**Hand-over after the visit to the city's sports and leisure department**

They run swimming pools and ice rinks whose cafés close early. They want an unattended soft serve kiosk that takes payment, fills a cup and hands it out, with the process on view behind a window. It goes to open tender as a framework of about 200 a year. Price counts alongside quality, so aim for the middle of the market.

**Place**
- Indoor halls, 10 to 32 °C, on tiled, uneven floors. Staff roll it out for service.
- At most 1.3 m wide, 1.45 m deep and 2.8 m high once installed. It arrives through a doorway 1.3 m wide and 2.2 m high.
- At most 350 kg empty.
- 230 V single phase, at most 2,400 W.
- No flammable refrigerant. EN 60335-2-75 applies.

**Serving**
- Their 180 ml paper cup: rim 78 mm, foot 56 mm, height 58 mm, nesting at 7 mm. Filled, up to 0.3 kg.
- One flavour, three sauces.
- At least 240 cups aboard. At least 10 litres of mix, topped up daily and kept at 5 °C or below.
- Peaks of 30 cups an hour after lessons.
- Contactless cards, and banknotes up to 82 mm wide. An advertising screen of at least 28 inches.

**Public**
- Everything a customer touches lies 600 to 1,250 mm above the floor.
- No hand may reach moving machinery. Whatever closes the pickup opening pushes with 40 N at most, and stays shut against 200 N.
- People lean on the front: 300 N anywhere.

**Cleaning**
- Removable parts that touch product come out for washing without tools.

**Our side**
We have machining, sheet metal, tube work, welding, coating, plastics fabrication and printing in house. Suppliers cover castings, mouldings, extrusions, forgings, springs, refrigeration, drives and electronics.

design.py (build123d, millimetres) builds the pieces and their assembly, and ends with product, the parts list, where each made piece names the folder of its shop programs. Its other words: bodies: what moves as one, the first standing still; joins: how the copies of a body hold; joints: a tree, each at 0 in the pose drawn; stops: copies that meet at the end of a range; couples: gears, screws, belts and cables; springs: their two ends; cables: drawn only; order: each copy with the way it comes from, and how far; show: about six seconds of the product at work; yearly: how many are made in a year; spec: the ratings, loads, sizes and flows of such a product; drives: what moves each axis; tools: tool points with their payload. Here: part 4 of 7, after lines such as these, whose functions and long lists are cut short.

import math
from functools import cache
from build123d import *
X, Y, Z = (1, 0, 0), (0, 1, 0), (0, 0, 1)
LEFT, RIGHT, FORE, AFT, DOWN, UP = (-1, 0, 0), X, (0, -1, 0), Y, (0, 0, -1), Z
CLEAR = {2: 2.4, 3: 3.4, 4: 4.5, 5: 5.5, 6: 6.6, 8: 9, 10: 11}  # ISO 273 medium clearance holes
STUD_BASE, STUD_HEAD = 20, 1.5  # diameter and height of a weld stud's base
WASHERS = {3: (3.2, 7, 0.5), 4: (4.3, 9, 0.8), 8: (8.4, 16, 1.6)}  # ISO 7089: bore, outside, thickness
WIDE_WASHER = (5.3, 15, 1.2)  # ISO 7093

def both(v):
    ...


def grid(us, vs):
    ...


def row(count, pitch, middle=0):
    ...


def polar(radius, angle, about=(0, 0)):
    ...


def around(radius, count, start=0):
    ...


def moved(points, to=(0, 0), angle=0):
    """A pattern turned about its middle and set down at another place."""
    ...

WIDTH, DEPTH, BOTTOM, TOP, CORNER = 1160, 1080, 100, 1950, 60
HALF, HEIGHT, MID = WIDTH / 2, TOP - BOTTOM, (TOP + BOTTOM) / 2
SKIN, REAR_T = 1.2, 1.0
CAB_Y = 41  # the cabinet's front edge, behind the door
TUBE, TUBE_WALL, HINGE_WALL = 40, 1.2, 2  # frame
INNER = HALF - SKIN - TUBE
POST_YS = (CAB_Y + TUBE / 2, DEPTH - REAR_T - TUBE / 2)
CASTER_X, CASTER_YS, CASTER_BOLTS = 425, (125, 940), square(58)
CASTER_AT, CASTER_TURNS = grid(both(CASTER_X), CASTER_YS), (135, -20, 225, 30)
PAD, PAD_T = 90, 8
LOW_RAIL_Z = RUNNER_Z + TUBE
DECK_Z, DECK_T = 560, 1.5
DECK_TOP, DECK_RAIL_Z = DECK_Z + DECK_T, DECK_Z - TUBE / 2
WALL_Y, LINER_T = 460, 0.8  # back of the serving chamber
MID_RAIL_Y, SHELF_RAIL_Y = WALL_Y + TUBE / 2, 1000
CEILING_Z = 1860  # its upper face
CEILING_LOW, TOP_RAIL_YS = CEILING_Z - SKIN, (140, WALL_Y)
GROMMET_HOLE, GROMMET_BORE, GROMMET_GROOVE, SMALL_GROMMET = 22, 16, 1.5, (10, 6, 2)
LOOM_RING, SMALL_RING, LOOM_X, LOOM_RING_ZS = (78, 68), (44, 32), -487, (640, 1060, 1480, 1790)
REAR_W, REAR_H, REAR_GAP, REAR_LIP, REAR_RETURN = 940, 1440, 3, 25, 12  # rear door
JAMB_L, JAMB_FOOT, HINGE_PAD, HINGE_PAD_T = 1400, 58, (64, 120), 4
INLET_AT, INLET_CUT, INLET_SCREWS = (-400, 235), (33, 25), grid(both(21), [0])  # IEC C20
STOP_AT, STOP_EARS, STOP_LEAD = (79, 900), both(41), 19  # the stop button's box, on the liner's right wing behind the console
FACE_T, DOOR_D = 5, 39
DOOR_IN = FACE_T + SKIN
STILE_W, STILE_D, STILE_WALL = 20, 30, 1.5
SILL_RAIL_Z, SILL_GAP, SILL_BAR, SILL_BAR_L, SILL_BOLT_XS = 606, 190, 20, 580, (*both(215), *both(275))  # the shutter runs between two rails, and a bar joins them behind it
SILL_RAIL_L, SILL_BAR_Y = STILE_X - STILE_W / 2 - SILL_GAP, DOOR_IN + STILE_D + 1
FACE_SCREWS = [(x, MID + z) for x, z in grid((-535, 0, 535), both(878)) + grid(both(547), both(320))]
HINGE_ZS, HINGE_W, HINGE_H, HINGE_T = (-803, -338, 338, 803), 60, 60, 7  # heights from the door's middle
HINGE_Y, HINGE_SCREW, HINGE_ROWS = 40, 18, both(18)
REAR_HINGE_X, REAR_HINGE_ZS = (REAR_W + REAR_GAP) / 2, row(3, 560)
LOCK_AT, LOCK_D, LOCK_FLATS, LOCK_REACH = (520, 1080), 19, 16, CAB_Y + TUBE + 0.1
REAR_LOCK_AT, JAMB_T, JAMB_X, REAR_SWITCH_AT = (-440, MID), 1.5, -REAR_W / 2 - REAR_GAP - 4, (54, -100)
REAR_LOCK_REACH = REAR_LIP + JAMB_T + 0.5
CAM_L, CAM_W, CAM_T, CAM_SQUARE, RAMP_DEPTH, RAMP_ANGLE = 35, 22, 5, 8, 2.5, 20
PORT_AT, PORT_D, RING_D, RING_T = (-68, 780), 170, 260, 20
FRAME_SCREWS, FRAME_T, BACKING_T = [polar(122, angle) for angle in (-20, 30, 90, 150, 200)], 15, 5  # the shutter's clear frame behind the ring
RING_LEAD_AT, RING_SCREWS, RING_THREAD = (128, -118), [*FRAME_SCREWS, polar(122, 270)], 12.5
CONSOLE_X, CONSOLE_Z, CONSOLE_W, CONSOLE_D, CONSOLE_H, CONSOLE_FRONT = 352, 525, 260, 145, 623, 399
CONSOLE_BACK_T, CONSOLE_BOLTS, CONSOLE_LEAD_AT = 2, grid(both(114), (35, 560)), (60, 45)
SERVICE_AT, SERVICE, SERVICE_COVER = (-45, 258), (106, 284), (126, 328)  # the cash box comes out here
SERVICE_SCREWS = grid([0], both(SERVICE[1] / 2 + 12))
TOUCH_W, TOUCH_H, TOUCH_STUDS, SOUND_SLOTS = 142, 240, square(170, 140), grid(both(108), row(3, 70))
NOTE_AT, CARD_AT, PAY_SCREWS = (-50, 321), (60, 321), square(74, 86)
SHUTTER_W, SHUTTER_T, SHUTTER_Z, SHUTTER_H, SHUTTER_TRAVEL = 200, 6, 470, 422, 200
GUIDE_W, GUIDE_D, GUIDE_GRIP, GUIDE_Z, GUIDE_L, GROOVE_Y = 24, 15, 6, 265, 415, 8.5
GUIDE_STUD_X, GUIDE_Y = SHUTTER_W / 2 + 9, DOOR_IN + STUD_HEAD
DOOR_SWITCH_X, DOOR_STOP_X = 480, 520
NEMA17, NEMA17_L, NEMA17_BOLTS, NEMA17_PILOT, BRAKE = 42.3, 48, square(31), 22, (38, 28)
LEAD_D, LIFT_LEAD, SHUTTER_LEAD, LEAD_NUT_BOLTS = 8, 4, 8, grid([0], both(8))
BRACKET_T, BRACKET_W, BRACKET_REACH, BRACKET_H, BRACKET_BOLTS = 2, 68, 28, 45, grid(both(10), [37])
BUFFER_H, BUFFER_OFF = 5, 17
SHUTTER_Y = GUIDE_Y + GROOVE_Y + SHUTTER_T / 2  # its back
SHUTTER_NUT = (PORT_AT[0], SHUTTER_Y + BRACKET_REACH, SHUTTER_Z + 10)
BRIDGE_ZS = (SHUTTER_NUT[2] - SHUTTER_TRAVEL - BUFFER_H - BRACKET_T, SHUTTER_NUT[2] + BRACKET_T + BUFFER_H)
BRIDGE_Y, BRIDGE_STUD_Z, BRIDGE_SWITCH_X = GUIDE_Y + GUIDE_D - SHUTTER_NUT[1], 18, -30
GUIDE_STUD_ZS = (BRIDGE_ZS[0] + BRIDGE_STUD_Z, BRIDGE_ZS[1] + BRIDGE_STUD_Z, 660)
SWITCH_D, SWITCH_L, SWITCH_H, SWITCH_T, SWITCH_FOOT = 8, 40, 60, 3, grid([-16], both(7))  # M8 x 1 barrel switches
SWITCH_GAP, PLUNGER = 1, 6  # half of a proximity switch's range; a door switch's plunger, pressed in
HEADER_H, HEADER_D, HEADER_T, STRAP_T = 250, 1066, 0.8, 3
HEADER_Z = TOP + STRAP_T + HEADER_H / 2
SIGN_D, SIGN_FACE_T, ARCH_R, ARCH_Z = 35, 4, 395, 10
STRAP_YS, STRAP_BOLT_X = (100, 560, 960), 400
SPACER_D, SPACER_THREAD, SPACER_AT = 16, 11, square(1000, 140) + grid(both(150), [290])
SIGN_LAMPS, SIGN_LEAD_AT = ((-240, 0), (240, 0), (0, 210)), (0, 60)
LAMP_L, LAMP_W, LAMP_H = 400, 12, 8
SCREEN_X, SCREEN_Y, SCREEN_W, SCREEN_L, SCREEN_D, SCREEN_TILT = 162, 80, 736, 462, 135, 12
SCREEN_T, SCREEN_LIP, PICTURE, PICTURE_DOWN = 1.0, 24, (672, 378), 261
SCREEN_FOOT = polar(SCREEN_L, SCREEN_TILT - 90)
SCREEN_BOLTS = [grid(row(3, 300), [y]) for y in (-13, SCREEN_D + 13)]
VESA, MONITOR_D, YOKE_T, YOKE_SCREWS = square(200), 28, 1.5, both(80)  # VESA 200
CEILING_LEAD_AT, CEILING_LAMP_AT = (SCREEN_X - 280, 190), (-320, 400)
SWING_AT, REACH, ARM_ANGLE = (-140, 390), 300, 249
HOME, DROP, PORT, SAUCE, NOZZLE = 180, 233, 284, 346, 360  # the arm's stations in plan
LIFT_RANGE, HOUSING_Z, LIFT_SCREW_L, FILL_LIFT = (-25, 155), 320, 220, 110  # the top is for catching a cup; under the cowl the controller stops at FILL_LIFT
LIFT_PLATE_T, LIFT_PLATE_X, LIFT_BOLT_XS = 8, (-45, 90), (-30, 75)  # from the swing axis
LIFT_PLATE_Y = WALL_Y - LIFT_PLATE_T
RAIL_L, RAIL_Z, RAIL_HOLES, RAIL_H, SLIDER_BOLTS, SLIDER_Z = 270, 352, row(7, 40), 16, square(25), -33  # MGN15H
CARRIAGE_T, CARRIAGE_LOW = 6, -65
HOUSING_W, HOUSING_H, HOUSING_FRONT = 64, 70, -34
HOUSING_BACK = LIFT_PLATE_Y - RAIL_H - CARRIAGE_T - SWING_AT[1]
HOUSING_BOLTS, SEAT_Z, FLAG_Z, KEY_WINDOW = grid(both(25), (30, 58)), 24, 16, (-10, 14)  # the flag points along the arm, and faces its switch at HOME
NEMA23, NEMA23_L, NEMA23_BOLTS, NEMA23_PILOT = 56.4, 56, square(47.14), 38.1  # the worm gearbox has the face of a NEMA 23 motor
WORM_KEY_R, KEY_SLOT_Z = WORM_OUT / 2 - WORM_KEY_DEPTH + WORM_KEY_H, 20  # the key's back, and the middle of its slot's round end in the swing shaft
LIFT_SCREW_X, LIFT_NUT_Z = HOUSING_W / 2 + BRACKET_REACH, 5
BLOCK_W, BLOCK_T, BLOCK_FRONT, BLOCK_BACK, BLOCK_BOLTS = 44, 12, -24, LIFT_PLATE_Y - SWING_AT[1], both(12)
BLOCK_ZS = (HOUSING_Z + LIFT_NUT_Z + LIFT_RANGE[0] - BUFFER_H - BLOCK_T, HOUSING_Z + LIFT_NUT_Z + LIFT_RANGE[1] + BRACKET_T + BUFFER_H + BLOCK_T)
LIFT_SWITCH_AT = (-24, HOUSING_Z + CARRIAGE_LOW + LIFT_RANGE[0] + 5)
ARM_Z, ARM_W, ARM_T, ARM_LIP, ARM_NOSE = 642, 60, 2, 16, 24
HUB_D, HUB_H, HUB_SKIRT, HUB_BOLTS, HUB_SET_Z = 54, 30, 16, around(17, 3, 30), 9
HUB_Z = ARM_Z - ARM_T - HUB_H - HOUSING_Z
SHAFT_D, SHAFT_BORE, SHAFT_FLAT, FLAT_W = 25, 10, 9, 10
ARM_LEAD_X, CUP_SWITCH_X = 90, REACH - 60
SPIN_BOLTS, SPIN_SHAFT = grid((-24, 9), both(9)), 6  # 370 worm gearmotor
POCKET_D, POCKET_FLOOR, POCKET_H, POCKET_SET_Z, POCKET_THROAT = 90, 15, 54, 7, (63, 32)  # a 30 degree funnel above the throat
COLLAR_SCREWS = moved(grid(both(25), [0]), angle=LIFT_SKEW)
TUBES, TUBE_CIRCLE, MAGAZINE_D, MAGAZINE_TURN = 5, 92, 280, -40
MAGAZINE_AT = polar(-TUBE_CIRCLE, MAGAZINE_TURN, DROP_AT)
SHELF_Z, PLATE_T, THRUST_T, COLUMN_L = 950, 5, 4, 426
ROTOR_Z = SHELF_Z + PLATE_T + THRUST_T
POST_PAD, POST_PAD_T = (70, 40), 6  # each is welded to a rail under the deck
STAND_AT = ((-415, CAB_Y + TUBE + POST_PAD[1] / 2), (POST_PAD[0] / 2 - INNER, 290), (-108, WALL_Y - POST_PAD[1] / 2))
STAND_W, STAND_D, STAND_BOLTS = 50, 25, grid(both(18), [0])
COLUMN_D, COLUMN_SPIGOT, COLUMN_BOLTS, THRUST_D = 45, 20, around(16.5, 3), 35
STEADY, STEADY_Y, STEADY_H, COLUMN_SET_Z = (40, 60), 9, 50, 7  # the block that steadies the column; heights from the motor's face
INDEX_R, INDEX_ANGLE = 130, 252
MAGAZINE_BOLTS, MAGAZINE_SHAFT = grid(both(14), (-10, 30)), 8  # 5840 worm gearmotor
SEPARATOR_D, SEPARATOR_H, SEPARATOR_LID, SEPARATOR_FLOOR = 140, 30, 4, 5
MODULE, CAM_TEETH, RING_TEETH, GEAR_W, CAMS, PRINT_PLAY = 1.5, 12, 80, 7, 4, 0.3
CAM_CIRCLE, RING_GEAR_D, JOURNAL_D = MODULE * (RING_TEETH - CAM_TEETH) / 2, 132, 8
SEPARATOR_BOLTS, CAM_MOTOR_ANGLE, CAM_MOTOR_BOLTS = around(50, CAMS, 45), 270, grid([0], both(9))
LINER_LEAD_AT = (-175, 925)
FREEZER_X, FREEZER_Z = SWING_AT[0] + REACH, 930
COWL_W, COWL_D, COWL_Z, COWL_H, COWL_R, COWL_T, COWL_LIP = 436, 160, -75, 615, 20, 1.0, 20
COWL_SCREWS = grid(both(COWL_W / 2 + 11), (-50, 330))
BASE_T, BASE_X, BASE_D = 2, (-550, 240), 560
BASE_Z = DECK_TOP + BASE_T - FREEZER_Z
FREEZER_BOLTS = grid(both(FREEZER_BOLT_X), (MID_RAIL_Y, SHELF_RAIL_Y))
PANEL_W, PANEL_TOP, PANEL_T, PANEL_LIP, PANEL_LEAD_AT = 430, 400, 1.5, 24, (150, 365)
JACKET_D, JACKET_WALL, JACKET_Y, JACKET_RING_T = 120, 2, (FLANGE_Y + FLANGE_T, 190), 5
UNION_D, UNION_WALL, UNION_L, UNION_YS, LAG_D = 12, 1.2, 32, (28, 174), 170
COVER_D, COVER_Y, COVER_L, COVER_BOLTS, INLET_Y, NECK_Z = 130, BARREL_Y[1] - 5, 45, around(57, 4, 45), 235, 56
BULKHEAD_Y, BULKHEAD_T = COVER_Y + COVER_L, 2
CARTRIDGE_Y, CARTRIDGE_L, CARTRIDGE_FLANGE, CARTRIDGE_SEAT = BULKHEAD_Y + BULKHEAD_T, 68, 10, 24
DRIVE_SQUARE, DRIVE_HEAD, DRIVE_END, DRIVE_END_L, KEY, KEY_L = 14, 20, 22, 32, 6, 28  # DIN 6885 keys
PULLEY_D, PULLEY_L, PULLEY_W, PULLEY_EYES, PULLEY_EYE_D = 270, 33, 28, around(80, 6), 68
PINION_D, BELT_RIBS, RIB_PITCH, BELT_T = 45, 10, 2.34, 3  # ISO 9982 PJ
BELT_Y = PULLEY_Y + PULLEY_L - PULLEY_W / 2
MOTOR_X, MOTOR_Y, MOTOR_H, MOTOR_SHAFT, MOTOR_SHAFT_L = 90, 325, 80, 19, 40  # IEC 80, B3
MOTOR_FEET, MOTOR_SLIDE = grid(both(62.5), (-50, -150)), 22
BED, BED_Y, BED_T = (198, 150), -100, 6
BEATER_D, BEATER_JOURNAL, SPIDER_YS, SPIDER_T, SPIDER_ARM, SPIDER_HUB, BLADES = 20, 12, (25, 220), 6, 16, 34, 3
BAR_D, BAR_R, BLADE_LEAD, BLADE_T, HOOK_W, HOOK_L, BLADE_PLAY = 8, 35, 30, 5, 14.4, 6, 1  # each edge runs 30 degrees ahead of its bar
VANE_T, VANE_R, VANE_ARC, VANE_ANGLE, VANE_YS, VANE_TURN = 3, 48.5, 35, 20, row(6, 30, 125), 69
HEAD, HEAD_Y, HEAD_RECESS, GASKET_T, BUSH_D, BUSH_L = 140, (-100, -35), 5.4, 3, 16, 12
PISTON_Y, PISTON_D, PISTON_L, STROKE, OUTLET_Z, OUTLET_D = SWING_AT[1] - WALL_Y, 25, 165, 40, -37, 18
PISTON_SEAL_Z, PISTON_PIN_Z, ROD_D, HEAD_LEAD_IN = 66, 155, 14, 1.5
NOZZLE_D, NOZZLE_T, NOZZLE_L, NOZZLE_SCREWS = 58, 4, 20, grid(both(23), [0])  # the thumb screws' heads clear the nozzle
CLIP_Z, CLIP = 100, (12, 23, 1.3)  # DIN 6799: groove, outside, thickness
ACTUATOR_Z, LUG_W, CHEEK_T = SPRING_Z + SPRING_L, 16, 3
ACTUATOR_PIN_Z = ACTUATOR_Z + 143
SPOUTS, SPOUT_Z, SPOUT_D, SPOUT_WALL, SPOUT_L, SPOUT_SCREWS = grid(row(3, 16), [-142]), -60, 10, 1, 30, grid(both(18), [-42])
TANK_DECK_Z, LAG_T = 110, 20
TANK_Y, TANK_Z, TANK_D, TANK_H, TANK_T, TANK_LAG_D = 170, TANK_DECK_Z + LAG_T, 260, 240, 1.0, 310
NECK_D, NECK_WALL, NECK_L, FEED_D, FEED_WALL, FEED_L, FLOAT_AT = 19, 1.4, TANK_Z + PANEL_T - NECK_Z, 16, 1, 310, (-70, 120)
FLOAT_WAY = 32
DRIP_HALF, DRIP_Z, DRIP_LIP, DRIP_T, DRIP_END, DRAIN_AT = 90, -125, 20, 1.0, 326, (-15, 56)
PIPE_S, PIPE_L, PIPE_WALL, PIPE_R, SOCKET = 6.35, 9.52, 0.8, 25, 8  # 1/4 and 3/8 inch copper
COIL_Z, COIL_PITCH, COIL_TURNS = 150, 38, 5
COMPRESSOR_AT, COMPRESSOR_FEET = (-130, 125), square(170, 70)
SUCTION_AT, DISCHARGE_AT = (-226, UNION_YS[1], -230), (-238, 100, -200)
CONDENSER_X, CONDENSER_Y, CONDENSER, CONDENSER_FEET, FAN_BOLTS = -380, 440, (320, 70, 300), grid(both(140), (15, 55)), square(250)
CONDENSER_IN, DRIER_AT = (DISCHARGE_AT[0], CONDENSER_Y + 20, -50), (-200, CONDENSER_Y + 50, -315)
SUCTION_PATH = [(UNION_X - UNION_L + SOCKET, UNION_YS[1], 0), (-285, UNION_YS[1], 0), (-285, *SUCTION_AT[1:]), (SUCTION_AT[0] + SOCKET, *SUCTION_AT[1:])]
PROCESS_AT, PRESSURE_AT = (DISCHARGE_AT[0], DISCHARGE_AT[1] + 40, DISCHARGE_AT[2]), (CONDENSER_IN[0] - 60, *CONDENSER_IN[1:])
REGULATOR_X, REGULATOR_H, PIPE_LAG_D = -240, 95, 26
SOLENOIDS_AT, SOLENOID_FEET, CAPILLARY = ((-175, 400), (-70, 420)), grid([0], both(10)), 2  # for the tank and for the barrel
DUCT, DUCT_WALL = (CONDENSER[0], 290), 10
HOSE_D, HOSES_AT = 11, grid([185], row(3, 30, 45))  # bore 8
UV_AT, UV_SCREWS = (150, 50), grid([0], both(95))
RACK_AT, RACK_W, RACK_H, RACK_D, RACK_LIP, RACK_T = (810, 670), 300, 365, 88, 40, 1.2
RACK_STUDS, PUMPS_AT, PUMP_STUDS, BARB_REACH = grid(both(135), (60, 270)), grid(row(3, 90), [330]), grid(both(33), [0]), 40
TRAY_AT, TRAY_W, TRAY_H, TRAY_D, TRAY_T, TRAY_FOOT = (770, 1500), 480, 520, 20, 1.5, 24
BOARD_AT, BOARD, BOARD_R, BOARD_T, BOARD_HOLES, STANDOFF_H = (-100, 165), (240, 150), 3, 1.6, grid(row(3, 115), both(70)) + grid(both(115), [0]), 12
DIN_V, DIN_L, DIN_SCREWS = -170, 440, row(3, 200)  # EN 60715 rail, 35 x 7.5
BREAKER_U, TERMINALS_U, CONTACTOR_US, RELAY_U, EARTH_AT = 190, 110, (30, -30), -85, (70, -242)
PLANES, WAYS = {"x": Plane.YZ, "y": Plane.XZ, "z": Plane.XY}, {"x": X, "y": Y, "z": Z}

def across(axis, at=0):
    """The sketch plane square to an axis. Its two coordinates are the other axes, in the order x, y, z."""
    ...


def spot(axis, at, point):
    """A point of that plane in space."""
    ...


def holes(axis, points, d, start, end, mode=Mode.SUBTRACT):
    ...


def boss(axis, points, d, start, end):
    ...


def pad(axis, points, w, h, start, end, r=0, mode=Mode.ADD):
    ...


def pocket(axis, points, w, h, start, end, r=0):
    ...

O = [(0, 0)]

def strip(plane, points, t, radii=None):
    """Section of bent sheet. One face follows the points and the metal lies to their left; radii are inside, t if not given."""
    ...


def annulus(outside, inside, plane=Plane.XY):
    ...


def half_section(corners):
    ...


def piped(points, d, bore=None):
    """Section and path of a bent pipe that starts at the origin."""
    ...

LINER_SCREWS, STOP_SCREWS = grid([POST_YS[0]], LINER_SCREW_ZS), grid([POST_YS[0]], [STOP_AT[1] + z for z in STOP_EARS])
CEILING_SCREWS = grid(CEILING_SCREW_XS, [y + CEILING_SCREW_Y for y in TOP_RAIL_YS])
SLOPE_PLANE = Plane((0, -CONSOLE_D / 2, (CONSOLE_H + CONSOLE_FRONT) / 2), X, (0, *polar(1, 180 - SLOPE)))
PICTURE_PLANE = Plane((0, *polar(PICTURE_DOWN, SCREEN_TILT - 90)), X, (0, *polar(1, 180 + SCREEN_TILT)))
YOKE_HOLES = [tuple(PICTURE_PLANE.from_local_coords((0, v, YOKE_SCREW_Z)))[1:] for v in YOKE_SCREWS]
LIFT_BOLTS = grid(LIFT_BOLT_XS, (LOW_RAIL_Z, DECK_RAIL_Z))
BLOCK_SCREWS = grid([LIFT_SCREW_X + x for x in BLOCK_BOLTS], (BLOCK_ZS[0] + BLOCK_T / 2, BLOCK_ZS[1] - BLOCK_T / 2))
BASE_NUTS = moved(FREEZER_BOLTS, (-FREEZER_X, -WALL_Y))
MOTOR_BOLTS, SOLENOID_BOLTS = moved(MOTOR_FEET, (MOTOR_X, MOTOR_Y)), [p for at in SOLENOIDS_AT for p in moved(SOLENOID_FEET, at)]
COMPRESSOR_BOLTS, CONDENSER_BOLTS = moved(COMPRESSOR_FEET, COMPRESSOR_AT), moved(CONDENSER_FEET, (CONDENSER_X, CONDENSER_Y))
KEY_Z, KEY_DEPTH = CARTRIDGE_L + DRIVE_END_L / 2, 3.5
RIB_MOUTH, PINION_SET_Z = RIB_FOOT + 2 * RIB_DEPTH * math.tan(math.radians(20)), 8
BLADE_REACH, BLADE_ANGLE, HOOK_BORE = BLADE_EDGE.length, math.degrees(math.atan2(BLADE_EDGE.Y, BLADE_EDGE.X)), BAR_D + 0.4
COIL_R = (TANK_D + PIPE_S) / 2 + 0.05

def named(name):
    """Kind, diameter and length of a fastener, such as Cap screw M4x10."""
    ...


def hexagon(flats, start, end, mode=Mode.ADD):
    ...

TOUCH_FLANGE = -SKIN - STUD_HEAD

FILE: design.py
def make_compressor():
    suction, discharge, process = (Vector(p) - Vector(*COMPRESSOR_AT, BASE_Z) for p in (SUCTION_AT, DISCHARGE_AT, PROCESS_AT))
    with BuildPart() as compressor:
        with BuildSketch(across("z", 16)):
            SlotOverall(190, 160, rotation=90)
        extrude(amount=190)
        fillet(compressor.faces().sort_by(Axis.Z)[-1].edges(), 55)
        fillet(compressor.faces().sort_by(Axis.Z)[0].edges(), 30)
        pad("z", O, 200, 100, 14, 17, 12)
        boss("z", COMPRESSOR_FEET, 26, 0, 14)  # rubber mounts
        pad("y", [(0, 95)], 70, 60, 80, 122, 5)  # terminal box
        boss("x", [(suction.Y, suction.Z)], 12.5, suction.X, -50)
        for y in (discharge.Y, process.Y):
            boss("x", [(y, discharge.Z - 22)], 8, discharge.X, -60)
            boss("z", [(discharge.X, y)], 9, discharge.Z - 27, discharge.Z)
        holes("x", [(suction.Y, suction.Z)], PIPE_L + 0.1, suction.X, suction.X + SOCKET)
        holes("z", [(discharge.X, discharge.Y), (process.X, process.Y)], PIPE_S + 0.1, discharge.Z - SOCKET, discharge.Z)
        holes("z", COMPRESSOR_FEET, 6, 0, 13)
    return compressor.part


def make_condenser():
    w, d, h = CONDENSER
    inlet, outlet, tap = (Vector(p) - Vector(CONDENSER_X, CONDENSER_Y, BASE_Z) for p in (CONDENSER_IN, DRIER_AT, PRESSURE_AT))
    with BuildPart() as condenser:
        pad("z", [(0, d / 2)], w, d, 0, h)
        pocket("y", grid(row(20, 12), [h / 2]), 9, h - 30, 0, d)
        boss("x", [(outlet.Y, outlet.Z - 22)], 8, w / 2, outlet.X)
        for stub in (inlet, outlet, tap):
            boss("z", [(stub.X, stub.Y)], 9, stub.Z - 27, stub.Z)
            holes("z", [(stub.X, stub.Y)], PIPE_S + 0.1, stub.Z - SOCKET, stub.Z)
        holes("z", CONDENSER_FEET, 5, 0, 12)
        holes("y", moved(FAN_BOLTS, (0, h / 2)), 4, 0, 10)
    return condenser.part


def make_fan_frame():
    with BuildPart() as frame:
        pad("z", O, 280, 280, 0, 2, 8)
        boss("z", O, 258, 2, 62)
        holes("z", O, 254, 0, 62)
        for r in (60, 78, 96, 114):  # finger guard
            extrude(annulus(2 * r + 7, 2 * r - 1, across("z", 58)), amount=4)
        pad("z", O, 256, 8, 58, 62)
        pad("z", O, 8, 256, 58, 62)
        boss("z", O, 96, 32, 62)
        holes("z", O, 8.1, 32, 52)
        holes("z", FAN_BOLTS, CLEAR[4], 0, 2)
    return frame.part


def make_fan_rotor():
    with BuildPart() as rotor:
        boss("z", O, 70, 6, 30)
        boss("z", O, 8, 30, 52)
        with Locations(*[Rot(0, 0, 72 * k) * Pos(75, 0, 18) * Rot(22, 0, 0) for k in range(5)]):
            Box(92, 48, 1.5)
    return rotor.part


def make_air_duct():
    """Leads the condenser's air to the vents of the rear door."""
    length = DEPTH - REAR_T - WALL_Y - CONDENSER_Y - CONDENSER[1]
    with BuildPart() as duct:
        pad("y", O, *DUCT, 0, length)
        pocket("y", O, DUCT[0] - 2 * DUCT_WALL, DUCT[1] - 2 * DUCT_WALL, 0, length)
    return duct.part


def make_drier():
    with BuildPart() as drier:
        revolve(half_section([(0, -SOCKET), (PIPE_S, -SOCKET), (PIPE_S, 14), (19, 24), (19, 104), (9, 114), (9, 126), (0, 126)]), axis=Axis.Z)
    return drier.part


def make_tailed(d, start, end, tail=SOCKET):
    """A valve or switch on a copper tail, which is brazed into a stub."""
    with BuildPart() as fitting:
        revolve(half_section([(0, -tail), (PIPE_S, -tail), (PIPE_S, start), (d, start, 1), (d, end, 2), (0, end)]), axis=Axis.Z)
    return fitting.part


PIPE_LAG_PATH = [(-LAG_D / 2 - 7, *SUCTION_PATH[0][1:]), *SUCTION_PATH[1:3], (SUCTION_AT[0] - 4, *SUCTION_AT[1:])]


def make_pipe_lagging():
    with BuildPart() as lagging:
        sweep(*piped(PIPE_LAG_PATH, PIPE_LAG_D, PIPE_L + 0.1))
        holes("z", [(REGULATOR_X - PIPE_LAG_PATH[0][0], 0)], PIPE_S + 1, 0, PIPE_LAG_D)
    return lagging.part


def make_solenoid_valve():
    with BuildPart() as valve:
        pad("z", O, 22, 32, 0, 24, 2)
        pad("z", O, 30, 36, 24, 60, 4)
        boss("x", [(0, 16)], 7, -24, 24)
        holes("z", SOLENOID_FEET, 4, 0, 9)
    return valve.part


def make_beater_stator():
    with BuildPart() as motor:
        boss("y", O, 146, -250, -5)
        chamfer(motor.edges().filter_by(GeomType.CIRCLE), 14)
        with Locations(*[Rot(0, a, 0) * Pos(0, -110, 75) for a in (*range(30, 140, 15), *range(-30, -140, -15))]):
            Box(3, 150, 8)  # ribs
        boss("y", O, 158, -245, -190)  # fan cowl
        pad("z", [(0, -90)], 90, 100, 65, 118, 6)  # terminal and capacitor box
        pad("z", [(0, -100)], 156, 130, -MOTOR_H, 8 - MOTOR_H, 4)
        pad("z", [(0, -100)], 70, 120, 8 - MOTOR_H, -55)
        holes("z", MOTOR_FEET, 10, -MOTOR_H, 8 - MOTOR_H)
        holes("y", O, 20.1, -200, 0)
    return motor.part


def make_beater_rotor():
    with BuildPart() as rotor:
        boss("z", O, 20, -200, 0)
        boss("z", O, MOTOR_SHAFT, 0, MOTOR_SHAFT_L)
        pad("x", [(0, MOTOR_SHAFT_L / 2)], KEY - 0.03, 30, 6, MOTOR_SHAFT / 2 + 2.5, 2.9)
    return rotor.part


def make_key():
    with BuildPart() as key:
        with BuildSketch(across("x", DRIVE_END / 2 - KEY_DEPTH)):
            SlotOverall(KEY_L, KEY, rotation=90)
        extrude(amount=KEY)
    return key.part

def make_belt():
    """Drawn from the tips of the motor pulley's ribs outward"""
    motor = (MOTOR_X, BASE_Z + BED_T + MOTOR_H)
    line, spread = math.degrees(math.atan2(motor[1], motor[0])), math.degrees(math.acos((PULLEY_D - PINION_D) / 2 / math.hypot(*motor)))
    with BuildPart() as belt:
        for more, mode in ((BELT_T, Mode.ADD), (0, Mode.SUBTRACT)):
            big, small = PULLEY_D / 2 + more, PINION_D / 2 + more
            with BuildSketch(across("y", BELT_Y)):
                with BuildLine():
                    ThreePointArc(polar(big, line + spread), polar(big, line + 180), polar(big, line - spread))
                    ThreePointArc(*[polar(small, line + a, motor) for a in (spread, 0, -spread)])
                    for a in both(spread):
                        Line(polar(big, line + a), polar(small, line + a, motor))
                make_face()
            extrude(amount=BELT_RIBS * RIB_PITCH / 2, both=True, mode=mode)
    return belt.part


def make_barrel_lagging():
    """Covers jacket and cover, from the flange to the bulkhead."""
    front, step, back = JACKET_Y[0] + 1, COVER_Y - 0.5, BULKHEAD_Y - 1
    with BuildPart() as shell:
        revolve(half_section([(JACKET_D, front), (LAG_D, front), (LAG_D, back), (COVER_D + 0.4, back), (COVER_D + 0.4, step), (JACKET_D, step)]), axis=Axis.Z)
        split(bisect_by=Plane.YZ, keep=Keep.BOTTOM)
        holes("x", [(0, UNION_YS[0])], UNION_D + 3, -LAG_D, 0)
        pocket("x", [(0, back)], UNION_D + 3, 2 * (back - UNION_YS[1]) + UNION_D + 3, -LAG_D, 0)  # lets the suction pipe in; a strip of foam tape shuts it
        holes("y", [(0, INLET_Y)], NECK_D + 1, -LAG_D, LAG_D)
    return shell.part


def make_tank_lagging():
    ends = [(0, COIL_Z - TANK_DECK_Z + k * COIL_PITCH) for k in (0, COIL_TURNS)]
    with BuildPart() as sleeve:
        extrude(annulus(TANK_LAG_D, 2 * COIL_R + PIPE_S + 0.4), amount=LAG_T + TANK_H - 14)
        pocket("x", ends, 64, 14, -TANK_LAG_D, 0, 6)  # the coil's ends come out here
    return sleeve.part


def make_tank_pad():
    """Half of the disc that the tank stands on."""
    with BuildPart() as half:
        boss("z", O, TANK_D, *both(LAG_T / 2))
        split(bisect_by=Plane.YZ, keep=Keep.BOTTOM)
        holes("z", [(0, INLET_Y - TANK_Y)], NECK_D + 6, *both(LAG_T / 2))
        holes("z", moved([FLOAT_AT], (0, -TANK_Y)), FLOAT_WAY, *both(LAG_T / 2))
    return half.part


def make_float_switch():
    with BuildPart() as switch:
        revolve(half_section([(0, -12), (10, -12, 0.8), (10, 0), (20, 0), (20, 4), (8, 4), (8, 10), (28, 10, 4), (28, 38, 4), (8, 38), (8, 50), (0, 50)]), axis=Axis.Z)
    return switch.part


def make_probe():
    with BuildPart() as probe:
        boss("z", O, 6, -6, 14)
        hexagon(10, 0, 5)
    return probe.part


ROD_Z, ROD_TOP = PISTON_PIN_Z - HEAD / 2 - 9, ACTUATOR_Z + 56


def make_actuator_case():
    with BuildPart() as case:
        boss("z", O, 28, ACTUATOR_Z, ACTUATOR_PIN_Z - 43)
        boss("z", [(34, 0)], 32, ACTUATOR_Z + 36, ACTUATOR_PIN_Z - 43)
        pad("z", [(17, 0)], 70, 36, ACTUATOR_PIN_Z - 43, ACTUATOR_PIN_Z - 14, 17)
        pad("x", [(0, ACTUATOR_PIN_Z - 5)], 20, 28, -LUG_W / 2, LUG_W / 2, 4)
        holes("x", [(0, ACTUATOR_PIN_Z)], 6.1, -LUG_W, LUG_W)
        holes("z", O, ROD_D + 0.1, ACTUATOR_Z, ROD_TOP)
        holes("z", O, ROD_D + 4.1, ROD_TOP - 5, ROD_TOP + STROKE)
    return case.part


def make_actuator_rod():
    with BuildPart() as rod:
        boss("z", O, ROD_D, ROD_Z, ROD_TOP)
        boss("z", O, ROD_D + 4, ROD_TOP - 5, ROD_TOP)
        extrude(annulus(2 * ROD_D, CLIP[0], across("z", CLIP_Z)), amount=CLIP[2] + 0.05, mode=Mode.SUBTRACT)
        holes("x", [(0, PISTON_PIN_Z - HEAD / 2)], 6.1, -ROD_D, ROD_D)
    return rod.part


def make_release_pin():
    with BuildPart() as pin:
        revolve(half_section([(0, 10), (12, 10, 1), (12, 0), (6, 0), (6, -PISTON_D), (6.8, -PISTON_D - 1), (5, -PISTON_D - 4), (0, -PISTON_D - 4)]), axis=Axis.Z)
    return pin.part


PUMP_FOOT = RACK_T + STUD_HEAD
BARB_Z, PUMP_L, PUMP_MOTOR_D = RACK_D / 2 - PUMP_FOOT, 120, 37


def make_sauce_pump():
    """Draws from below and delivers upward."""
    with BuildPart() as pump:
        pad("z", O, 80, 44, 0, 3, 6)
        boss("z", O, PUMP_MOTOR_D, 3, PUMP_L)
        boss("z", O, 50, BARB_Z - 15, BARB_Z + 15)
        boss("y", [(0, BARB_Z)], SPOUT_D, *both(BARB_REACH))
        holes("z", PUMP_STUDS, 5, 0, 3)
    return pump.part


def make_sauce_bottle():
    with BuildPart() as bottle:
        revolve(half_section([(0, 0), (80, 0, 4), (80, 170), (38, 200), (38, 220, 2), (HOSE_D + 1, 220), (HOSE_D + 1, 218), (34, 218), (34, 199), (77, 169), (77, 2, 3), (0, 2)]), axis=Axis.Z)
    return bottle.part


def make_uv_lamp():
    with BuildPart() as lamp:
        pad("y", O, 24, 206, -3, 0, 3)
        pad("y", grid([0], both(76)), 20, 14, -26, -3, 2)
        boss("z", [(0, -16)], 15, -70, 70)
        holes("y", UV_SCREWS, 3.8, -3, 0)
    return lamp.part


def make_tub(w, d, h, wall, drain=0):
    with BuildPart() as tub:
        pad("z", O, w, d, 0, h, 20)
        pocket("z", O, w - 2 * wall, d - 2 * wall, wall, h, 20 - wall)
        if drain:
            boss("z", O, drain, -20, 0)
            holes("z", O, drain - 2 * wall, -20, wall)
    return tub.part


def make_case(w, h, t, screws, d):
    """A supply or computer, screwed on from behind."""
    with BuildPart() as case:
        pad("z", O, w, h, 0, t, 2)
        pocket("z", grid(row(8, w / 10), [h / 8]), w / 25, h / 2, t - 1, t)
        holes("z", screws, d, 0, 6)
    return case.part


def make_din_rail():
    with BuildPart() as rail:
        extrude(strip(across("x"), [(-17.5, 6.5), (-13.5, 6.5), (-13.5, 0), (13.5, 0), (13.5, 6.5), (17.5, 6.5)], 1, [0.3] * 4), amount=DIN_L / 2, both=True)
        holes("z", grid(DIN_SCREWS, [0]), 5.2, 0, 1)
    return rail.part


def make_din_module(width, high=66):
    with BuildPart() as module:
        pad("z", O, width, 85, 4.5, 46)
        pad("z", O, width, 45, 46, high)
        pocket("x", [(0, 7)], 35, 1, -width, width)
        pocket("x", [(0, 5.5)], 29, 2, -width, width)
    return module.part


def make_stop_button():
    """In its box, with a nipple behind for the lead."""
    with BuildPart() as button:
        pad("z", O, 68, 96, 0, 3, 4)
        pad("z", O, 68, 68, 3, 44, 4)
        boss("z", O, 22, 44, 56)
        boss("z", O, 40, 56, 68)
        boss("z", [(-STOP_LEAD, 0)], SMALL_GROMMET[0] - 1, -5, 0)
        holes("z", grid([STOP_AT[0] - POST_YS[0]], STOP_EARS), CLEAR[4], 0, 3)
    return button.part


def make_mains_inlet():
    with BuildPart() as inlet:
        pad("y", O, 53, 32, 0, 3, 4)
        pad("y", O, INLET_CUT[0] - 0.6, INLET_CUT[1] - 0.6, -60, 0)
        pocket("y", O, 29, 21, -16, 3, 2)
        pad("y", [(-6.5, -3), (6.5, -3), (0, 5)], 5, 2, -16, -2)
        holes("y", INLET_SCREWS, 3.5, 0, 3)
    return inlet.part


# ---------------------------------------------------------------- where the sub-assemblies stand
def facing(at, z_dir, x_dir=None):
    return Location(Plane(origin=at, x_dir=x_dir, z_dir=z_dir))


KIOSK, OVER, ABOUT = Location(), Rot(0, 180, 0), Rot(0, 0, 180)
CONSOLE, HEADER, SCREEN = Pos(CONSOLE_X, 0, CONSOLE_Z), Pos(0, 0, HEADER_Z), Pos(SCREEN_X, SCREEN_Y, CEILING_LOW)
TOUCH, MONITOR = CONSOLE * Location(SLOPE_PLANE), SCREEN * Location(PICTURE_PLANE)
SERVICE_PLACE, PORT_FRAME = CONSOLE * Pos(*spot("y", DOOR_IN, SERVICE_AT)), facing(spot("y", FACE_T, PORT_AT), AFT, LEFT)
NOTE, CARD = (CONSOLE * facing(spot("y", -CONSOLE_D, at), FORE, X) for at in (NOTE_AT, CARD_AT))
RING, SHUTTER = facing(spot("y", 0, PORT_AT), FORE, X), facing((PORT_AT[0], SHUTTER_Y, SHUTTER_Z), FORE, X)
LOCK, REAR_LOCK = facing(spot("y", 0, LOCK_AT), FORE, X), facing(spot("y", DEPTH, REAR_LOCK_AT), AFT, LEFT)
HINGES = [Pos(-HALF - HINGE_T, HINGE_Y, MID + z) for z in HINGE_ZS] + [Pos(REAR_HINGE_X, DEPTH + HINGE_T, MID + z) * Rot(0, 0, -90) for z in REAR_HINGE_ZS]
CASTERS = [Pos(*at, BOTTOM) * Rot(0, 0, turn) for at, turn in zip(CASTER_AT, CASTER_TURNS)]
BRIDGES, SHUTTER_BRACKET = [Pos(*SHUTTER_NUT[:2], z) for z in BRIDGE_ZS], Pos(*SHUTTER_NUT)
DOOR_SWITCH = facing((DOOR_SWITCH_X, CAB_Y, DECK_Z - TUBE), DOWN, FORE)
JAMB = Pos(JAMB_X, DEPTH, MID)
DOOR_SWITCHES = [DOOR_SWITCH * facing((CAB_Y - DOOR_IN - PLUNGER, 0, SWITCH_H), X), JAMB * facing(spot("y", -REAR_T - PLUNGER, REAR_SWITCH_AT), AFT)]
LIFT = Pos(*SWING_AT, HOUSING_Z)
LIFT_BRACKET = LIFT * Pos(LIFT_SCREW_X, 0, LIFT_NUT_Z) * Rot(0, 0, -90)
BLOCKS = [Pos(SWING_AT[0] + LIFT_SCREW_X, SWING_AT[1], z) * turn for z, turn in zip(BLOCK_ZS, (KIOSK, OVER))]
SWING = LIFT * Rot(0, 0, ARM_ANGLE)
HUB, ARM = SWING * Pos(0, 0, HUB_Z), SWING * Pos(0, 0, ARM_Z - HOUSING_Z)
POCKET, CUP_SWITCH = ARM * Pos(REACH, 0, 0), ARM * Pos(CUP_SWITCH_X, 0, 0)
SHELF = Pos(*MAGAZINE_AT, SHELF_Z)
MAGAZINE = SHELF * Rot(0, 0, MAGAZINE_TURN)
ROTOR, SEPARATOR = MAGAZINE * Pos(0, 0, ROTOR_Z + PLATE_T - SHELF_Z), MAGAZINE * Pos(TUBE_CIRCLE, 0, 0)
MAGAZINE_DRIVE = MAGAZINE * Pos(0, 0, -STEADY_H)
CUP_TUBES = [ROTOR * Pos(*at) for at in around(TUBE_CIRCLE, TUBES)]
CAM_PLACES = [SEPARATOR * Rot(0, 0, CAM_MOTOR_ANGLE + 360 * k / CAMS) * Pos(CAM_CIRCLE, 0, 0) for k in range(CAMS)]
CAM_MOTOR = CAM_PLACES[0] * Pos(0, 0, -SEPARATOR_H)
FREEZER = Pos(FREEZER_X, WALL_Y, FREEZER_Z)
BASE, AXIAL = FREEZER * Pos(0, 0, BASE_Z), FREEZER * Rot(-90, 0, 0)
DRIVE, MOTOR = AXIAL * Pos(0, 0, CARTRIDGE_Y), BASE * Pos(MOTOR_X, MOTOR_Y, BED_T + MOTOR_H)
MOTOR_AXIAL, VALVE, TANK = MOTOR * Rot(-90, 0, 0), FREEZER * Pos(0, PISTON_Y, 0), FREEZER * Pos(0, TANK_Y, TANK_Z)
FAN = BASE * facing((CONDENSER_X, CONDENSER_Y, CONDENSER[2] / 2), FORE, X)
BAR_PLACES = [AXIAL * Rot(0, 0, 360 * k / BLADES) * Pos(BAR_R, 0, SPIDER_YS[0]) for k in range(BLADES)]
BLADE_PLACES = [bar * Pos(0, 0, SPIDER_T + BLADE_PLAY) * Rot(0, 0, BLADE_ANGLE) for bar in BAR_PLACES]
VANE_PLACES = [AXIAL * Pos(0, 0, y) * Rot(0, 0, VANE_TURN + 360 * k / BLADES) * Rot(VANE_ANGLE, 0, 0) for k, y in enumerate(VANE_YS)]
RACK = facing((HALF - SKIN - STUD_HEAD, *RACK_AT), LEFT, FORE)
PUMPS, BOTTLES = [RACK * Pos(*at, PUMP_FOOT) for at in PUMPS_AT], [RACK * facing((x, RACK_T, RACK_D / 2), Y) for x, _ in PUMPS_AT]
STOP_BUTTON, REGULATOR = facing(spot("x", INNER - LINER_T, STOP_AT), LEFT, FORE), FREEZER * Pos(REGULATOR_X, UNION_YS[1], PIPE_L / 2)
PLUG_YS, PLUG_W, PLUG_H = (WALL_Y + 4, WALL_Y + 28), 78, 36  # the looms of door and carriage part here
TANK_LID = TANK * Pos(0, 0, PANEL_T + TANK_H) * OVER
TRAY = facing((SKIN + STUD_HEAD + TRAY_D - HALF, *TRAY_AT), X, Y)
BOARD_PLACE = TRAY * Pos(*BOARD_AT, STANDOFF_H - TRAY_T)
SWITCH_OUT = 12  # the cup switch stands so far out of its bracket, and looks over the pocket's rim
FLAG_SCREW = "Set screw M5x10"  # bears on the key and stands out of the collar, where the swing's switch sees it
FLAG_R = WORM_KEY_R + named(FLAG_SCREW)[2]
SWITCHES = [LIFT * facing((LIFT_SWITCH_AT[0], HOUSING_BACK + CARRIAGE_T + SWITCH_GAP, LIFT_SWITCH_AT[1] - HOUSING_Z), FORE),  # lift home
            LIFT * facing((*polar(FLAG_R + SWITCH_GAP, HOME), FLAG_Z), RIGHT),  # swing home
            MAGAZINE * Pos(*polar(INDEX_R, INDEX_ANGLE), PLATE_T + THRUST_T - SWITCH_GAP),  # magazine index
            BRIDGES[0] * Pos(BRIDGE_SWITCH_X, 0, BRACKET_T + BUFFER_H - SWITCH_GAP)]  # shutter down
SHUT_SWITCH = BRIDGES[1] * Pos(BRIDGE_SWITCH_X, 0, SWITCH_GAP - BUFFER_H) * OVER
LAMPS = [Pos(*CEILING_LAMP_AT, CEILING_LOW) * OVER, SCREEN * facing((0, SCREEN_D, SCREEN_FOOT[1] + 20), AFT, X),
         *[HEADER * facing(spot("y", SIGN_D - HEADER_T, at), FORE, X) for at in SIGN_LAMPS]]
GROMMETS = [facing(spot("y", WALL_Y - LINER_T, LINER_LEAD_AT), FORE), Pos(*CEILING_LEAD_AT, CEILING_Z), Pos(CEILING_LAMP_AT[0] + LAMP_L / 2 + 14, CEILING_LAMP_AT[1], CEILING_Z),
            FREEZER * facing(spot("y", 0, PANEL_LEAD_AT), FORE), SCREEN * facing((-LAMP_L / 2 - 30, SCREEN_D, SCREEN_FOOT[1] + 60), AFT),
            HEADER * facing(spot("y", SIGN_D, SIGN_LEAD_AT), AFT), CONSOLE * facing(spot("y", DOOR_IN, CONSOLE_LEAD_AT), AFT),
            *[FREEZER * facing(spot("y", 0, at), FORE) for at in HOSES_AT], FREEZER * Pos(*DRAIN_AT, BASE_Z)]
SMALL_GROMMETS = [ARM * Pos(ARM_LEAD_X, 0, 0), RING * facing((*RING_LEAD_AT, -DOOR_IN), DOWN)]
LOOM_RINGS = [*[facing((LOOM_X, WALL_Y, z), AFT, X) for z in LOOM_RING_ZS], facing((LOOM_X, 430, DECK_Z), DOWN, X)]
SMALL_RINGS = [facing((-505, DOOR_IN, 330), AFT, X), *[facing((x, DOOR_IN, 188), AFT, Z) for x in (-380, -170, 220)], *[facing((x, MID_RAIL_Y, DECK_Z - TUBE), DOWN, Y) for x in (-280, 400)]]
SLEEVES = [*[facing((SWING_AT[0] + x, MID_RAIL_Y, z), Y) for x, z in grid(LIFT_BOLT_XS, (LOW_RAIL_Z, DECK_RAIL_Z))],
           *[Pos(x, y, DECK_RAIL_Z + (y == SHELF_RAIL_Y) * DECK_T) for x, y in FREEZER_BOLTS]]
EARTHS = {"tray": TRAY * Pos(*EARTH_AT), "cabinet": facing((SKIN - HALF, 900, 1130), X, Z), "freezer": BASE * Pos(-500, 190) * ABOUT, "door": facing((-300, DOOR_IN, 300), Y, DOWN),
          "rear wall": facing((505, DEPTH - REAR_T, 1400), FORE, DOWN), "rear door": facing((420, DEPTH - REAR_T, 1400), FORE, DOWN)}
BUFFERS = [BRIDGES[0] * Pos(BUFFER_OFF, 0, BRACKET_T) * OVER, BRIDGES[1] * Pos(BUFFER_OFF, 0, 0), *[block * Pos(0, -BUFFER_OFF, z) * turn for block, z, turn in zip(BLOCKS, (BLOCK_T,) * 2, (OVER,) * 2)]]

# ---------------------------------------------------------------- fasteners, by the job that they do
# Screws and nuts on the lift, arm, magazine, compressor, fan and belt drive go in with medium threadlocker.
# Those of the shutter and its drive have a nylon patch instead: threadlocker cracks polycarbonate.
FIXINGS = []  # job, piece, place


def fix(job, piece, frame, way, at, points=O):
    """Fasteners at points of the plane across an axis of the frame. way ("-y") is the side that they are put in from."""
    z_dir = Vector(WAYS[way[1]]) * (1 if way[0] == "+" else -1)
    FIXINGS.extend((job, piece, frame * facing(spot(way[1], at, p), z_dir)) for p in points)


def set_screw(job, piece, frame, z, angle, tip):
    fix(job, piece, frame * Rot(0, 0, angle), "+x", tip + named(piece)[2], [(0, z)])


for at in CASTER_AT:
    fix("caster", "Cap screw M6x25", Pos(*at), "+z", BOTTOM + SKIN + PAD_T, CASTER_BOLTS)
    fix("caster nut", "Nut M6", Pos(*at), "-z", BOTTOM - 6, CASTER_BOLTS)
fix("ceiling nut", "Clinch nut M6", SCREEN, "+z", SKIN, SCREEN_BOLTS[0] + SCREEN_BOLTS[1])
fix("inlet", "Button screw M3x8", KIOSK, "+y", DEPTH + 3, moved(INLET_SCREWS, INLET_AT))
fix("inlet", "Nut M3", KIOSK, "-y", DEPTH - REAR_T, moved(INLET_SCREWS, INLET_AT))
for leaf, side in (("fixed leaf", 1), ("door leaf", -1)):
    screws = grid([side * HINGE_SCREW], HINGE_ROWS)
    for hinge in HINGES[:len(HINGE_ZS)]:
        fix(leaf, "Sunk screw M5x20", hinge, "-x", 0, screws)
        fix(f"{leaf} nut", "Rivet nut M5", hinge, "-x", HINGE_T + SKIN, screws)
    for hinge in HINGES[len(HINGE_ZS):]:
        fix(f"rear {leaf}", "Sunk screw M5x20" if side > 0 else "Sunk screw M5x12", hinge, "-x", 0, screws)
        fix(f"rear {leaf} nut", "Clinch nut M5", hinge, "+x", HINGE_T + REAR_T + HINGE_PAD_T * (side > 0), screws)
for way, x in zip(("+x", "-x"), both(INNER - LINER_T)):
    fix("liner", "Tapping screw 4.2x9.5", KIOSK, way, x, LINER_SCREWS)
fix("ceiling", "Tapping screw 4.2x9.5", KIOSK, "-z", CEILING_LOW, CEILING_SCREWS)
fix("stop button", "Tapping screw 4.2x9.5", KIOSK, "-x", INNER - LINER_T - 3, STOP_SCREWS)
fix("collar nut", "Clinch nut M5", Pos(*SWING_AT), "-z", DECK_Z, COLLAR_SCREWS)
fix("collar", "Button screw M5x6", Pos(*SWING_AT), "+z", DECK_TOP + DECK_T, COLLAR_SCREWS)
fix("sill nut", "Rivet nut M5", KIOSK, "+y", DOOR_IN + STILE_D, grid(sorted(SILL_BOLT_XS), [SILL_RAIL_Z]))
fix("sill", "Cap screw M5x35", KIOSK, "+y", SILL_BAR_Y + SILL_BAR, grid(SILL_BOLT_XS, [SILL_RAIL_Z]))
fix("service nut", "Clinch nut M5", SERVICE_PLACE, "-y", -SKIN, SERVICE_SCREWS)
fix("service", "Thumb screw M5x6", SERVICE_PLACE, "+y", SKIN, SERVICE_SCREWS)
fix("face nut", "Clinch nut M6", KIOSK, "+y", DOOR_IN, FACE_SCREWS)
fix("face", "Mirror screw M6x12", KIOSK, "-y", 0, FACE_SCREWS)
fix("port frame", "Washer M4", PORT_FRAME, "+z", FRAME_T + BACKING_T, FRAME_SCREWS)
fix("port frame", "Cap screw M4x35", PORT_FRAME, "+z", FRAME_T + BACKING_T + WASHERS[4][2], FRAME_SCREWS)
fix("ring", "Button screw M4x16", RING, "-z", -DOOR_IN, RING_SCREWS[-1:])
for job, lock, reach in (("lock cam", LOCK, LOCK_REACH), ("rear lock cam", REAR_LOCK, REAR_LOCK_REACH)):
    fix(job, "Wide washer M5", lock, "-z", -reach - CAM_T)
    fix(job, "Button screw M5x10", lock, "-z", -reach - CAM_T - WIDE_WASHER[2])
fix("console nut", "Clinch nut M6", CONSOLE, "-y", -CONSOLE_BACK_T, CONSOLE_BOLTS)
fix("console", "Button screw M6x16", CONSOLE, "+y", DOOR_IN, CONSOLE_BOLTS)
fix("touch stud", "Weld stud M4x8", TOUCH, "-z", TOUCH_FLANGE, TOUCH_STUDS)
fix("touch", "Nut M4", TOUCH, "-z", TOUCH_FLANGE - 2, TOUCH_STUDS)
for reader in (NOTE, CARD):
    fix("reader", "Button screw M3x6", reader, "-z", -SKIN, PAY_SCREWS)
GUIDE_STUDS = grid([PORT_AT[0] + x for x in both(GUIDE_STUD_X)], GUIDE_STUD_ZS)
fix("guide stud", "Weld stud M5x25", KIOSK, "+y", GUIDE_Y, GUIDE_STUDS)
fix("guide", "Nut M5", KIOSK, "+y", GUIDE_Y + GUIDE_D, [p for p in GUIDE_STUDS if p[1] == GUIDE_STUD_ZS[2]])
fix("bridge", "Nut M5", KIOSK, "+y", GUIDE_Y + GUIDE_D + BRACKET_T, [p for p in GUIDE_STUDS if p[1] != GUIDE_STUD_ZS[2]])
fix("shutter", "Button screw M4x12", SHUTTER_BRACKET, "-y", -BRACKET_REACH - SHUTTER_T, BRACKET_BOLTS)
fix("shutter", "Nut M4", SHUTTER_BRACKET, "+y", BRACKET_T - BRACKET_REACH, BRACKET_BOLTS)
fix("shutter nut", "Button screw M3x6", SHUTTER_BRACKET, "+z", BRACKET_T, LEAD_NUT_BOLTS)
fix("shutter motor", "Button screw M3x6", BRIDGES[0], "+z", BRACKET_T, NEMA17_BOLTS)
for way, at in (("+z", BRACKET_T), ("-z", 0)):
    for job, bridge in zip(("shutter switch", "shut switch"), BRIDGES):
        fix(job, "Thin nut M8x1", bridge * Pos(BRIDGE_SWITCH_X, 0, 0) * Rot(0, 0, 90), way, at)
for job, bracket in (("door switch", DOOR_SWITCH), ("cup switch", CUP_SWITCH)):
    for way, at in (("+x", 0), ("-x", -SWITCH_T)):
        fix(job, "Thin nut M8x1", bracket, way, at, [(0, SWITCH_H)])
for way, y in (("+y", -REAR_LIP), ("-y", -REAR_LIP - JAMB_T)):
    fix("rear switch", "Thin nut M8x1", JAMB, way, y, [REAR_SWITCH_AT])
fix("header nut", "Clinch nut M6", KIOSK, "+z", TOP + STRAP_T, grid(both(STRAP_BOLT_X), STRAP_YS[1:]))
fix("header", "Button screw M6x10", KIOSK, "-z", TOP - SKIN, grid(both(STRAP_BOLT_X), STRAP_YS[1:]))
fix("sign", "Button screw M4x10", HEADER, "+y", SIGN_D, SPACER_AT)
for job, bolts in zip(("screen front", "screen back"), SCREEN_BOLTS):
    fix(job, "Button screw M6x8", SCREEN, "-z", -SCREEN_T, bolts)
fix("monitor", "Button screw M6x8", MONITOR, "-z", -SCREEN_T - MONITOR_D - YOKE_T, VESA)
for way, x in zip(("-x", "+x"), both(SCREEN_W / 2)):
    fix("yoke", "Tapping screw 4.2x9.5", SCREEN, way, x, YOKE_HOLES)
fix("lift plate", "Cap screw M6x50", Pos(SWING_AT[0], 0, 0), "+y", WALL_Y + TUBE, LIFT_BOLTS)
fix("lower block", "Button screw M5x20", Pos(SWING_AT[0], 0, 0), "+y", WALL_Y, [p for p in BLOCK_SCREWS if p[1] < HOUSING_Z])
fix("upper block", "Button screw M5x20", Pos(SWING_AT[0], 0, 0), "+y", WALL_Y, [p for p in BLOCK_SCREWS if p[1] > HOUSING_Z])
for z in RAIL_HOLES:
    fix("rail" if abs(RAIL_Z + z - HOUSING_Z - SLIDER_Z) > 33 else "rail under slider", "Cap screw M3x12", Pos(SWING_AT[0], 0, RAIL_Z), "-y", LIFT_PLATE_Y - 5.5, [(0, z)])
fix("lift motor", "Cap screw M3x16", BLOCKS[0], "+z", BLOCK_T, NEMA17_BOLTS)
fix("lift switch", "Thin nut M8x1", Pos(SWING_AT[0], 0, 0), "+y", WALL_Y, [LIFT_SWITCH_AT])
fix("slider", "Washer M3", LIFT, "-y", HOUSING_BACK, moved(SLIDER_BOLTS, (0, SLIDER_Z)))
fix("slider", "Cap screw M3x10", LIFT, "-y", HOUSING_BACK - WASHERS[3][2], moved(SLIDER_BOLTS, (0, SLIDER_Z)))
fix("housing", "Cap screw M5x80", LIFT, "-y", HOUSING_FRONT, HOUSING_BOLTS)

fix("lift bracket", "Button screw M4x10", LIFT_BRACKET, "+y", BRACKET_T - BRACKET_REACH, BRACKET_BOLTS)
fix("lift nut", "Button screw M3x6", LIFT_BRACKET, "+z", BRACKET_T, LEAD_NUT_BOLTS)
fix("swing motor", "Cap screw M5x14", LIFT, "-z", -5, NEMA23_BOLTS)
fix("swing switch", "Thin nut M8x1", LIFT, "-x", -HOUSING_W / 2, [(0, FLAG_Z)])
set_screw("flag", FLAG_SCREW, SWING, FLAG_Z, 0, WORM_KEY_R)
set_screw("hub", "Set screw M5x16", HUB, HUB_SET_Z, 90, SHAFT_FLAT)
fix("arm", "Cap screw M4x40", HUB, "-z", 0, HUB_BOLTS)
fix("spin motor", "Button screw M3x6", POCKET, "+z", 0, SPIN_BOLTS)
fix("cup bracket", "Button screw M4x10", CUP_SWITCH, "+z", SWITCH_T, SWITCH_FOOT)
fix("cup bracket", "Nut M4", CUP_SWITCH, "-z", -ARM_T, SWITCH_FOOT)
set_screw("pocket", "Set screw M4x12", POCKET, POCKET_SET_Z, 0, SPIN_SHAFT / 2 - 0.5)
for at in STAND_AT:
    fix("stand", "Sunk screw M5x20", Pos(*at), "-z", DECK_Z - POST_PAD_T, STAND_BOLTS)
    fix("shelf", "Sunk screw M5x16", Pos(*at), "+z", SHELF_Z + PLATE_T, STAND_BOLTS)
fix("magazine motor", "Sunk screw M4x60", MAGAZINE, "+z", PLATE_T, MAGAZINE_BOLTS)
fix("index switch", "Thin nut M8x1", MAGAZINE, "-z", 0, [polar(INDEX_R, INDEX_ANGLE)])
fix("lower plate", "Sunk screw M4x12", ROTOR, "-z", -PLATE_T, COLUMN_BOLTS)
fix("upper plate", "Sunk screw M4x12", ROTOR, "+z", COLUMN_L + PLATE_T, COLUMN_BOLTS)
set_screw("column", "Set screw M5x6", MAGAZINE_DRIVE, COLUMN_SET_Z, 180, MAGAZINE_SHAFT / 2 - 0.5)
fix("cam motor", "Cap screw M2x6", CAM_MOTOR, "+z", SEPARATOR_FLOOR - 2.2, CAM_MOTOR_BOLTS)
fix("separator", "Washer M4", SEPARATOR, "-z", -SEPARATOR_H, SEPARATOR_BOLTS)
fix("separator", "Cap screw M4x35", SEPARATOR, "-z", -SEPARATOR_H - WASHERS[4][2], SEPARATOR_BOLTS)
fix("base nut", "Clinch nut M6", BASE, "+z", 0, BASE_NUTS)
for x, y in FREEZER_BOLTS:
    fix("freezer", "Cap screw M6x50", KIOSK, "-z", (DECK_Z if y < SHELF_RAIL_Y else DECK_TOP) - TUBE, [(x, y)])
fix("compressor", "Cap screw M6x12", BASE, "-z", -BASE_T, COMPRESSOR_BOLTS)
fix("condenser", "Button screw M5x10", BASE, "-z", -BASE_T, CONDENSER_BOLTS)
fix("solenoid", "Button screw M4x10", BASE, "-z", -BASE_T, SOLENOID_BOLTS)
fix("fan", "Button screw M4x10", FAN, "+z", 2, FAN_BOLTS)
fix("motor washer", "Washer M8", BASE, "-z", -BASE_T, MOTOR_BOLTS)
fix("motor", "Cap screw M8x30", BASE, "-z", -BASE_T - WASHERS[8][2], MOTOR_BOLTS)
fix("motor nut", "Nut M8", BASE, "+z", BED_T + 8, MOTOR_BOLTS)
fix("cartridge", "Cap screw M6x20", DRIVE, "+z", CARTRIDGE_FLANGE, COVER_BOLTS)
fix("pulley", "Cap screw M8x20", DRIVE, "+z", CARTRIDGE_L + PULLEY_L + 3)
set_screw("pinion", "Set screw M6x12", MOTOR_AXIAL, PINION_SET_Z, 90, MOTOR_SHAFT / 2)
fix("nozzle", "Thumb screw M4x12", VALVE, "-z", -HEAD / 2 - NOZZLE_T, NOZZLE_SCREWS)
fix("spouts", "Thumb screw M4x12", FREEZER, "-y", HEAD_Y[0] - PANEL_T, SPOUT_SCREWS)
fix("actuator", "Cap screw M6x30", VALVE, "-x", -LUG_W / 2 - CHEEK_T, [(0, ACTUATOR_PIN_Z)])
fix("actuator", "Nut M6", VALVE, "+x", LUG_W / 2 + CHEEK_T, [(0, ACTUATOR_PIN_Z)])
fix("float", "Thin nut M10", FREEZER, "-z", TANK_Z, [FLOAT_AT])
fix("lid knob", "Button screw M8x12", TANK_LID, "+z", 0)
fix("uv", "Tapping screw 3.5x9.5", FREEZER, "-y", -3, moved(UV_SCREWS, UV_AT))
fix("cowl nut", "Clinch nut M5", FREEZER, "+y", 0, COWL_SCREWS)
fix("cowl", "Thumb screw M5x6", FREEZER, "-y", -LINER_T - COWL_T, COWL_SCREWS)
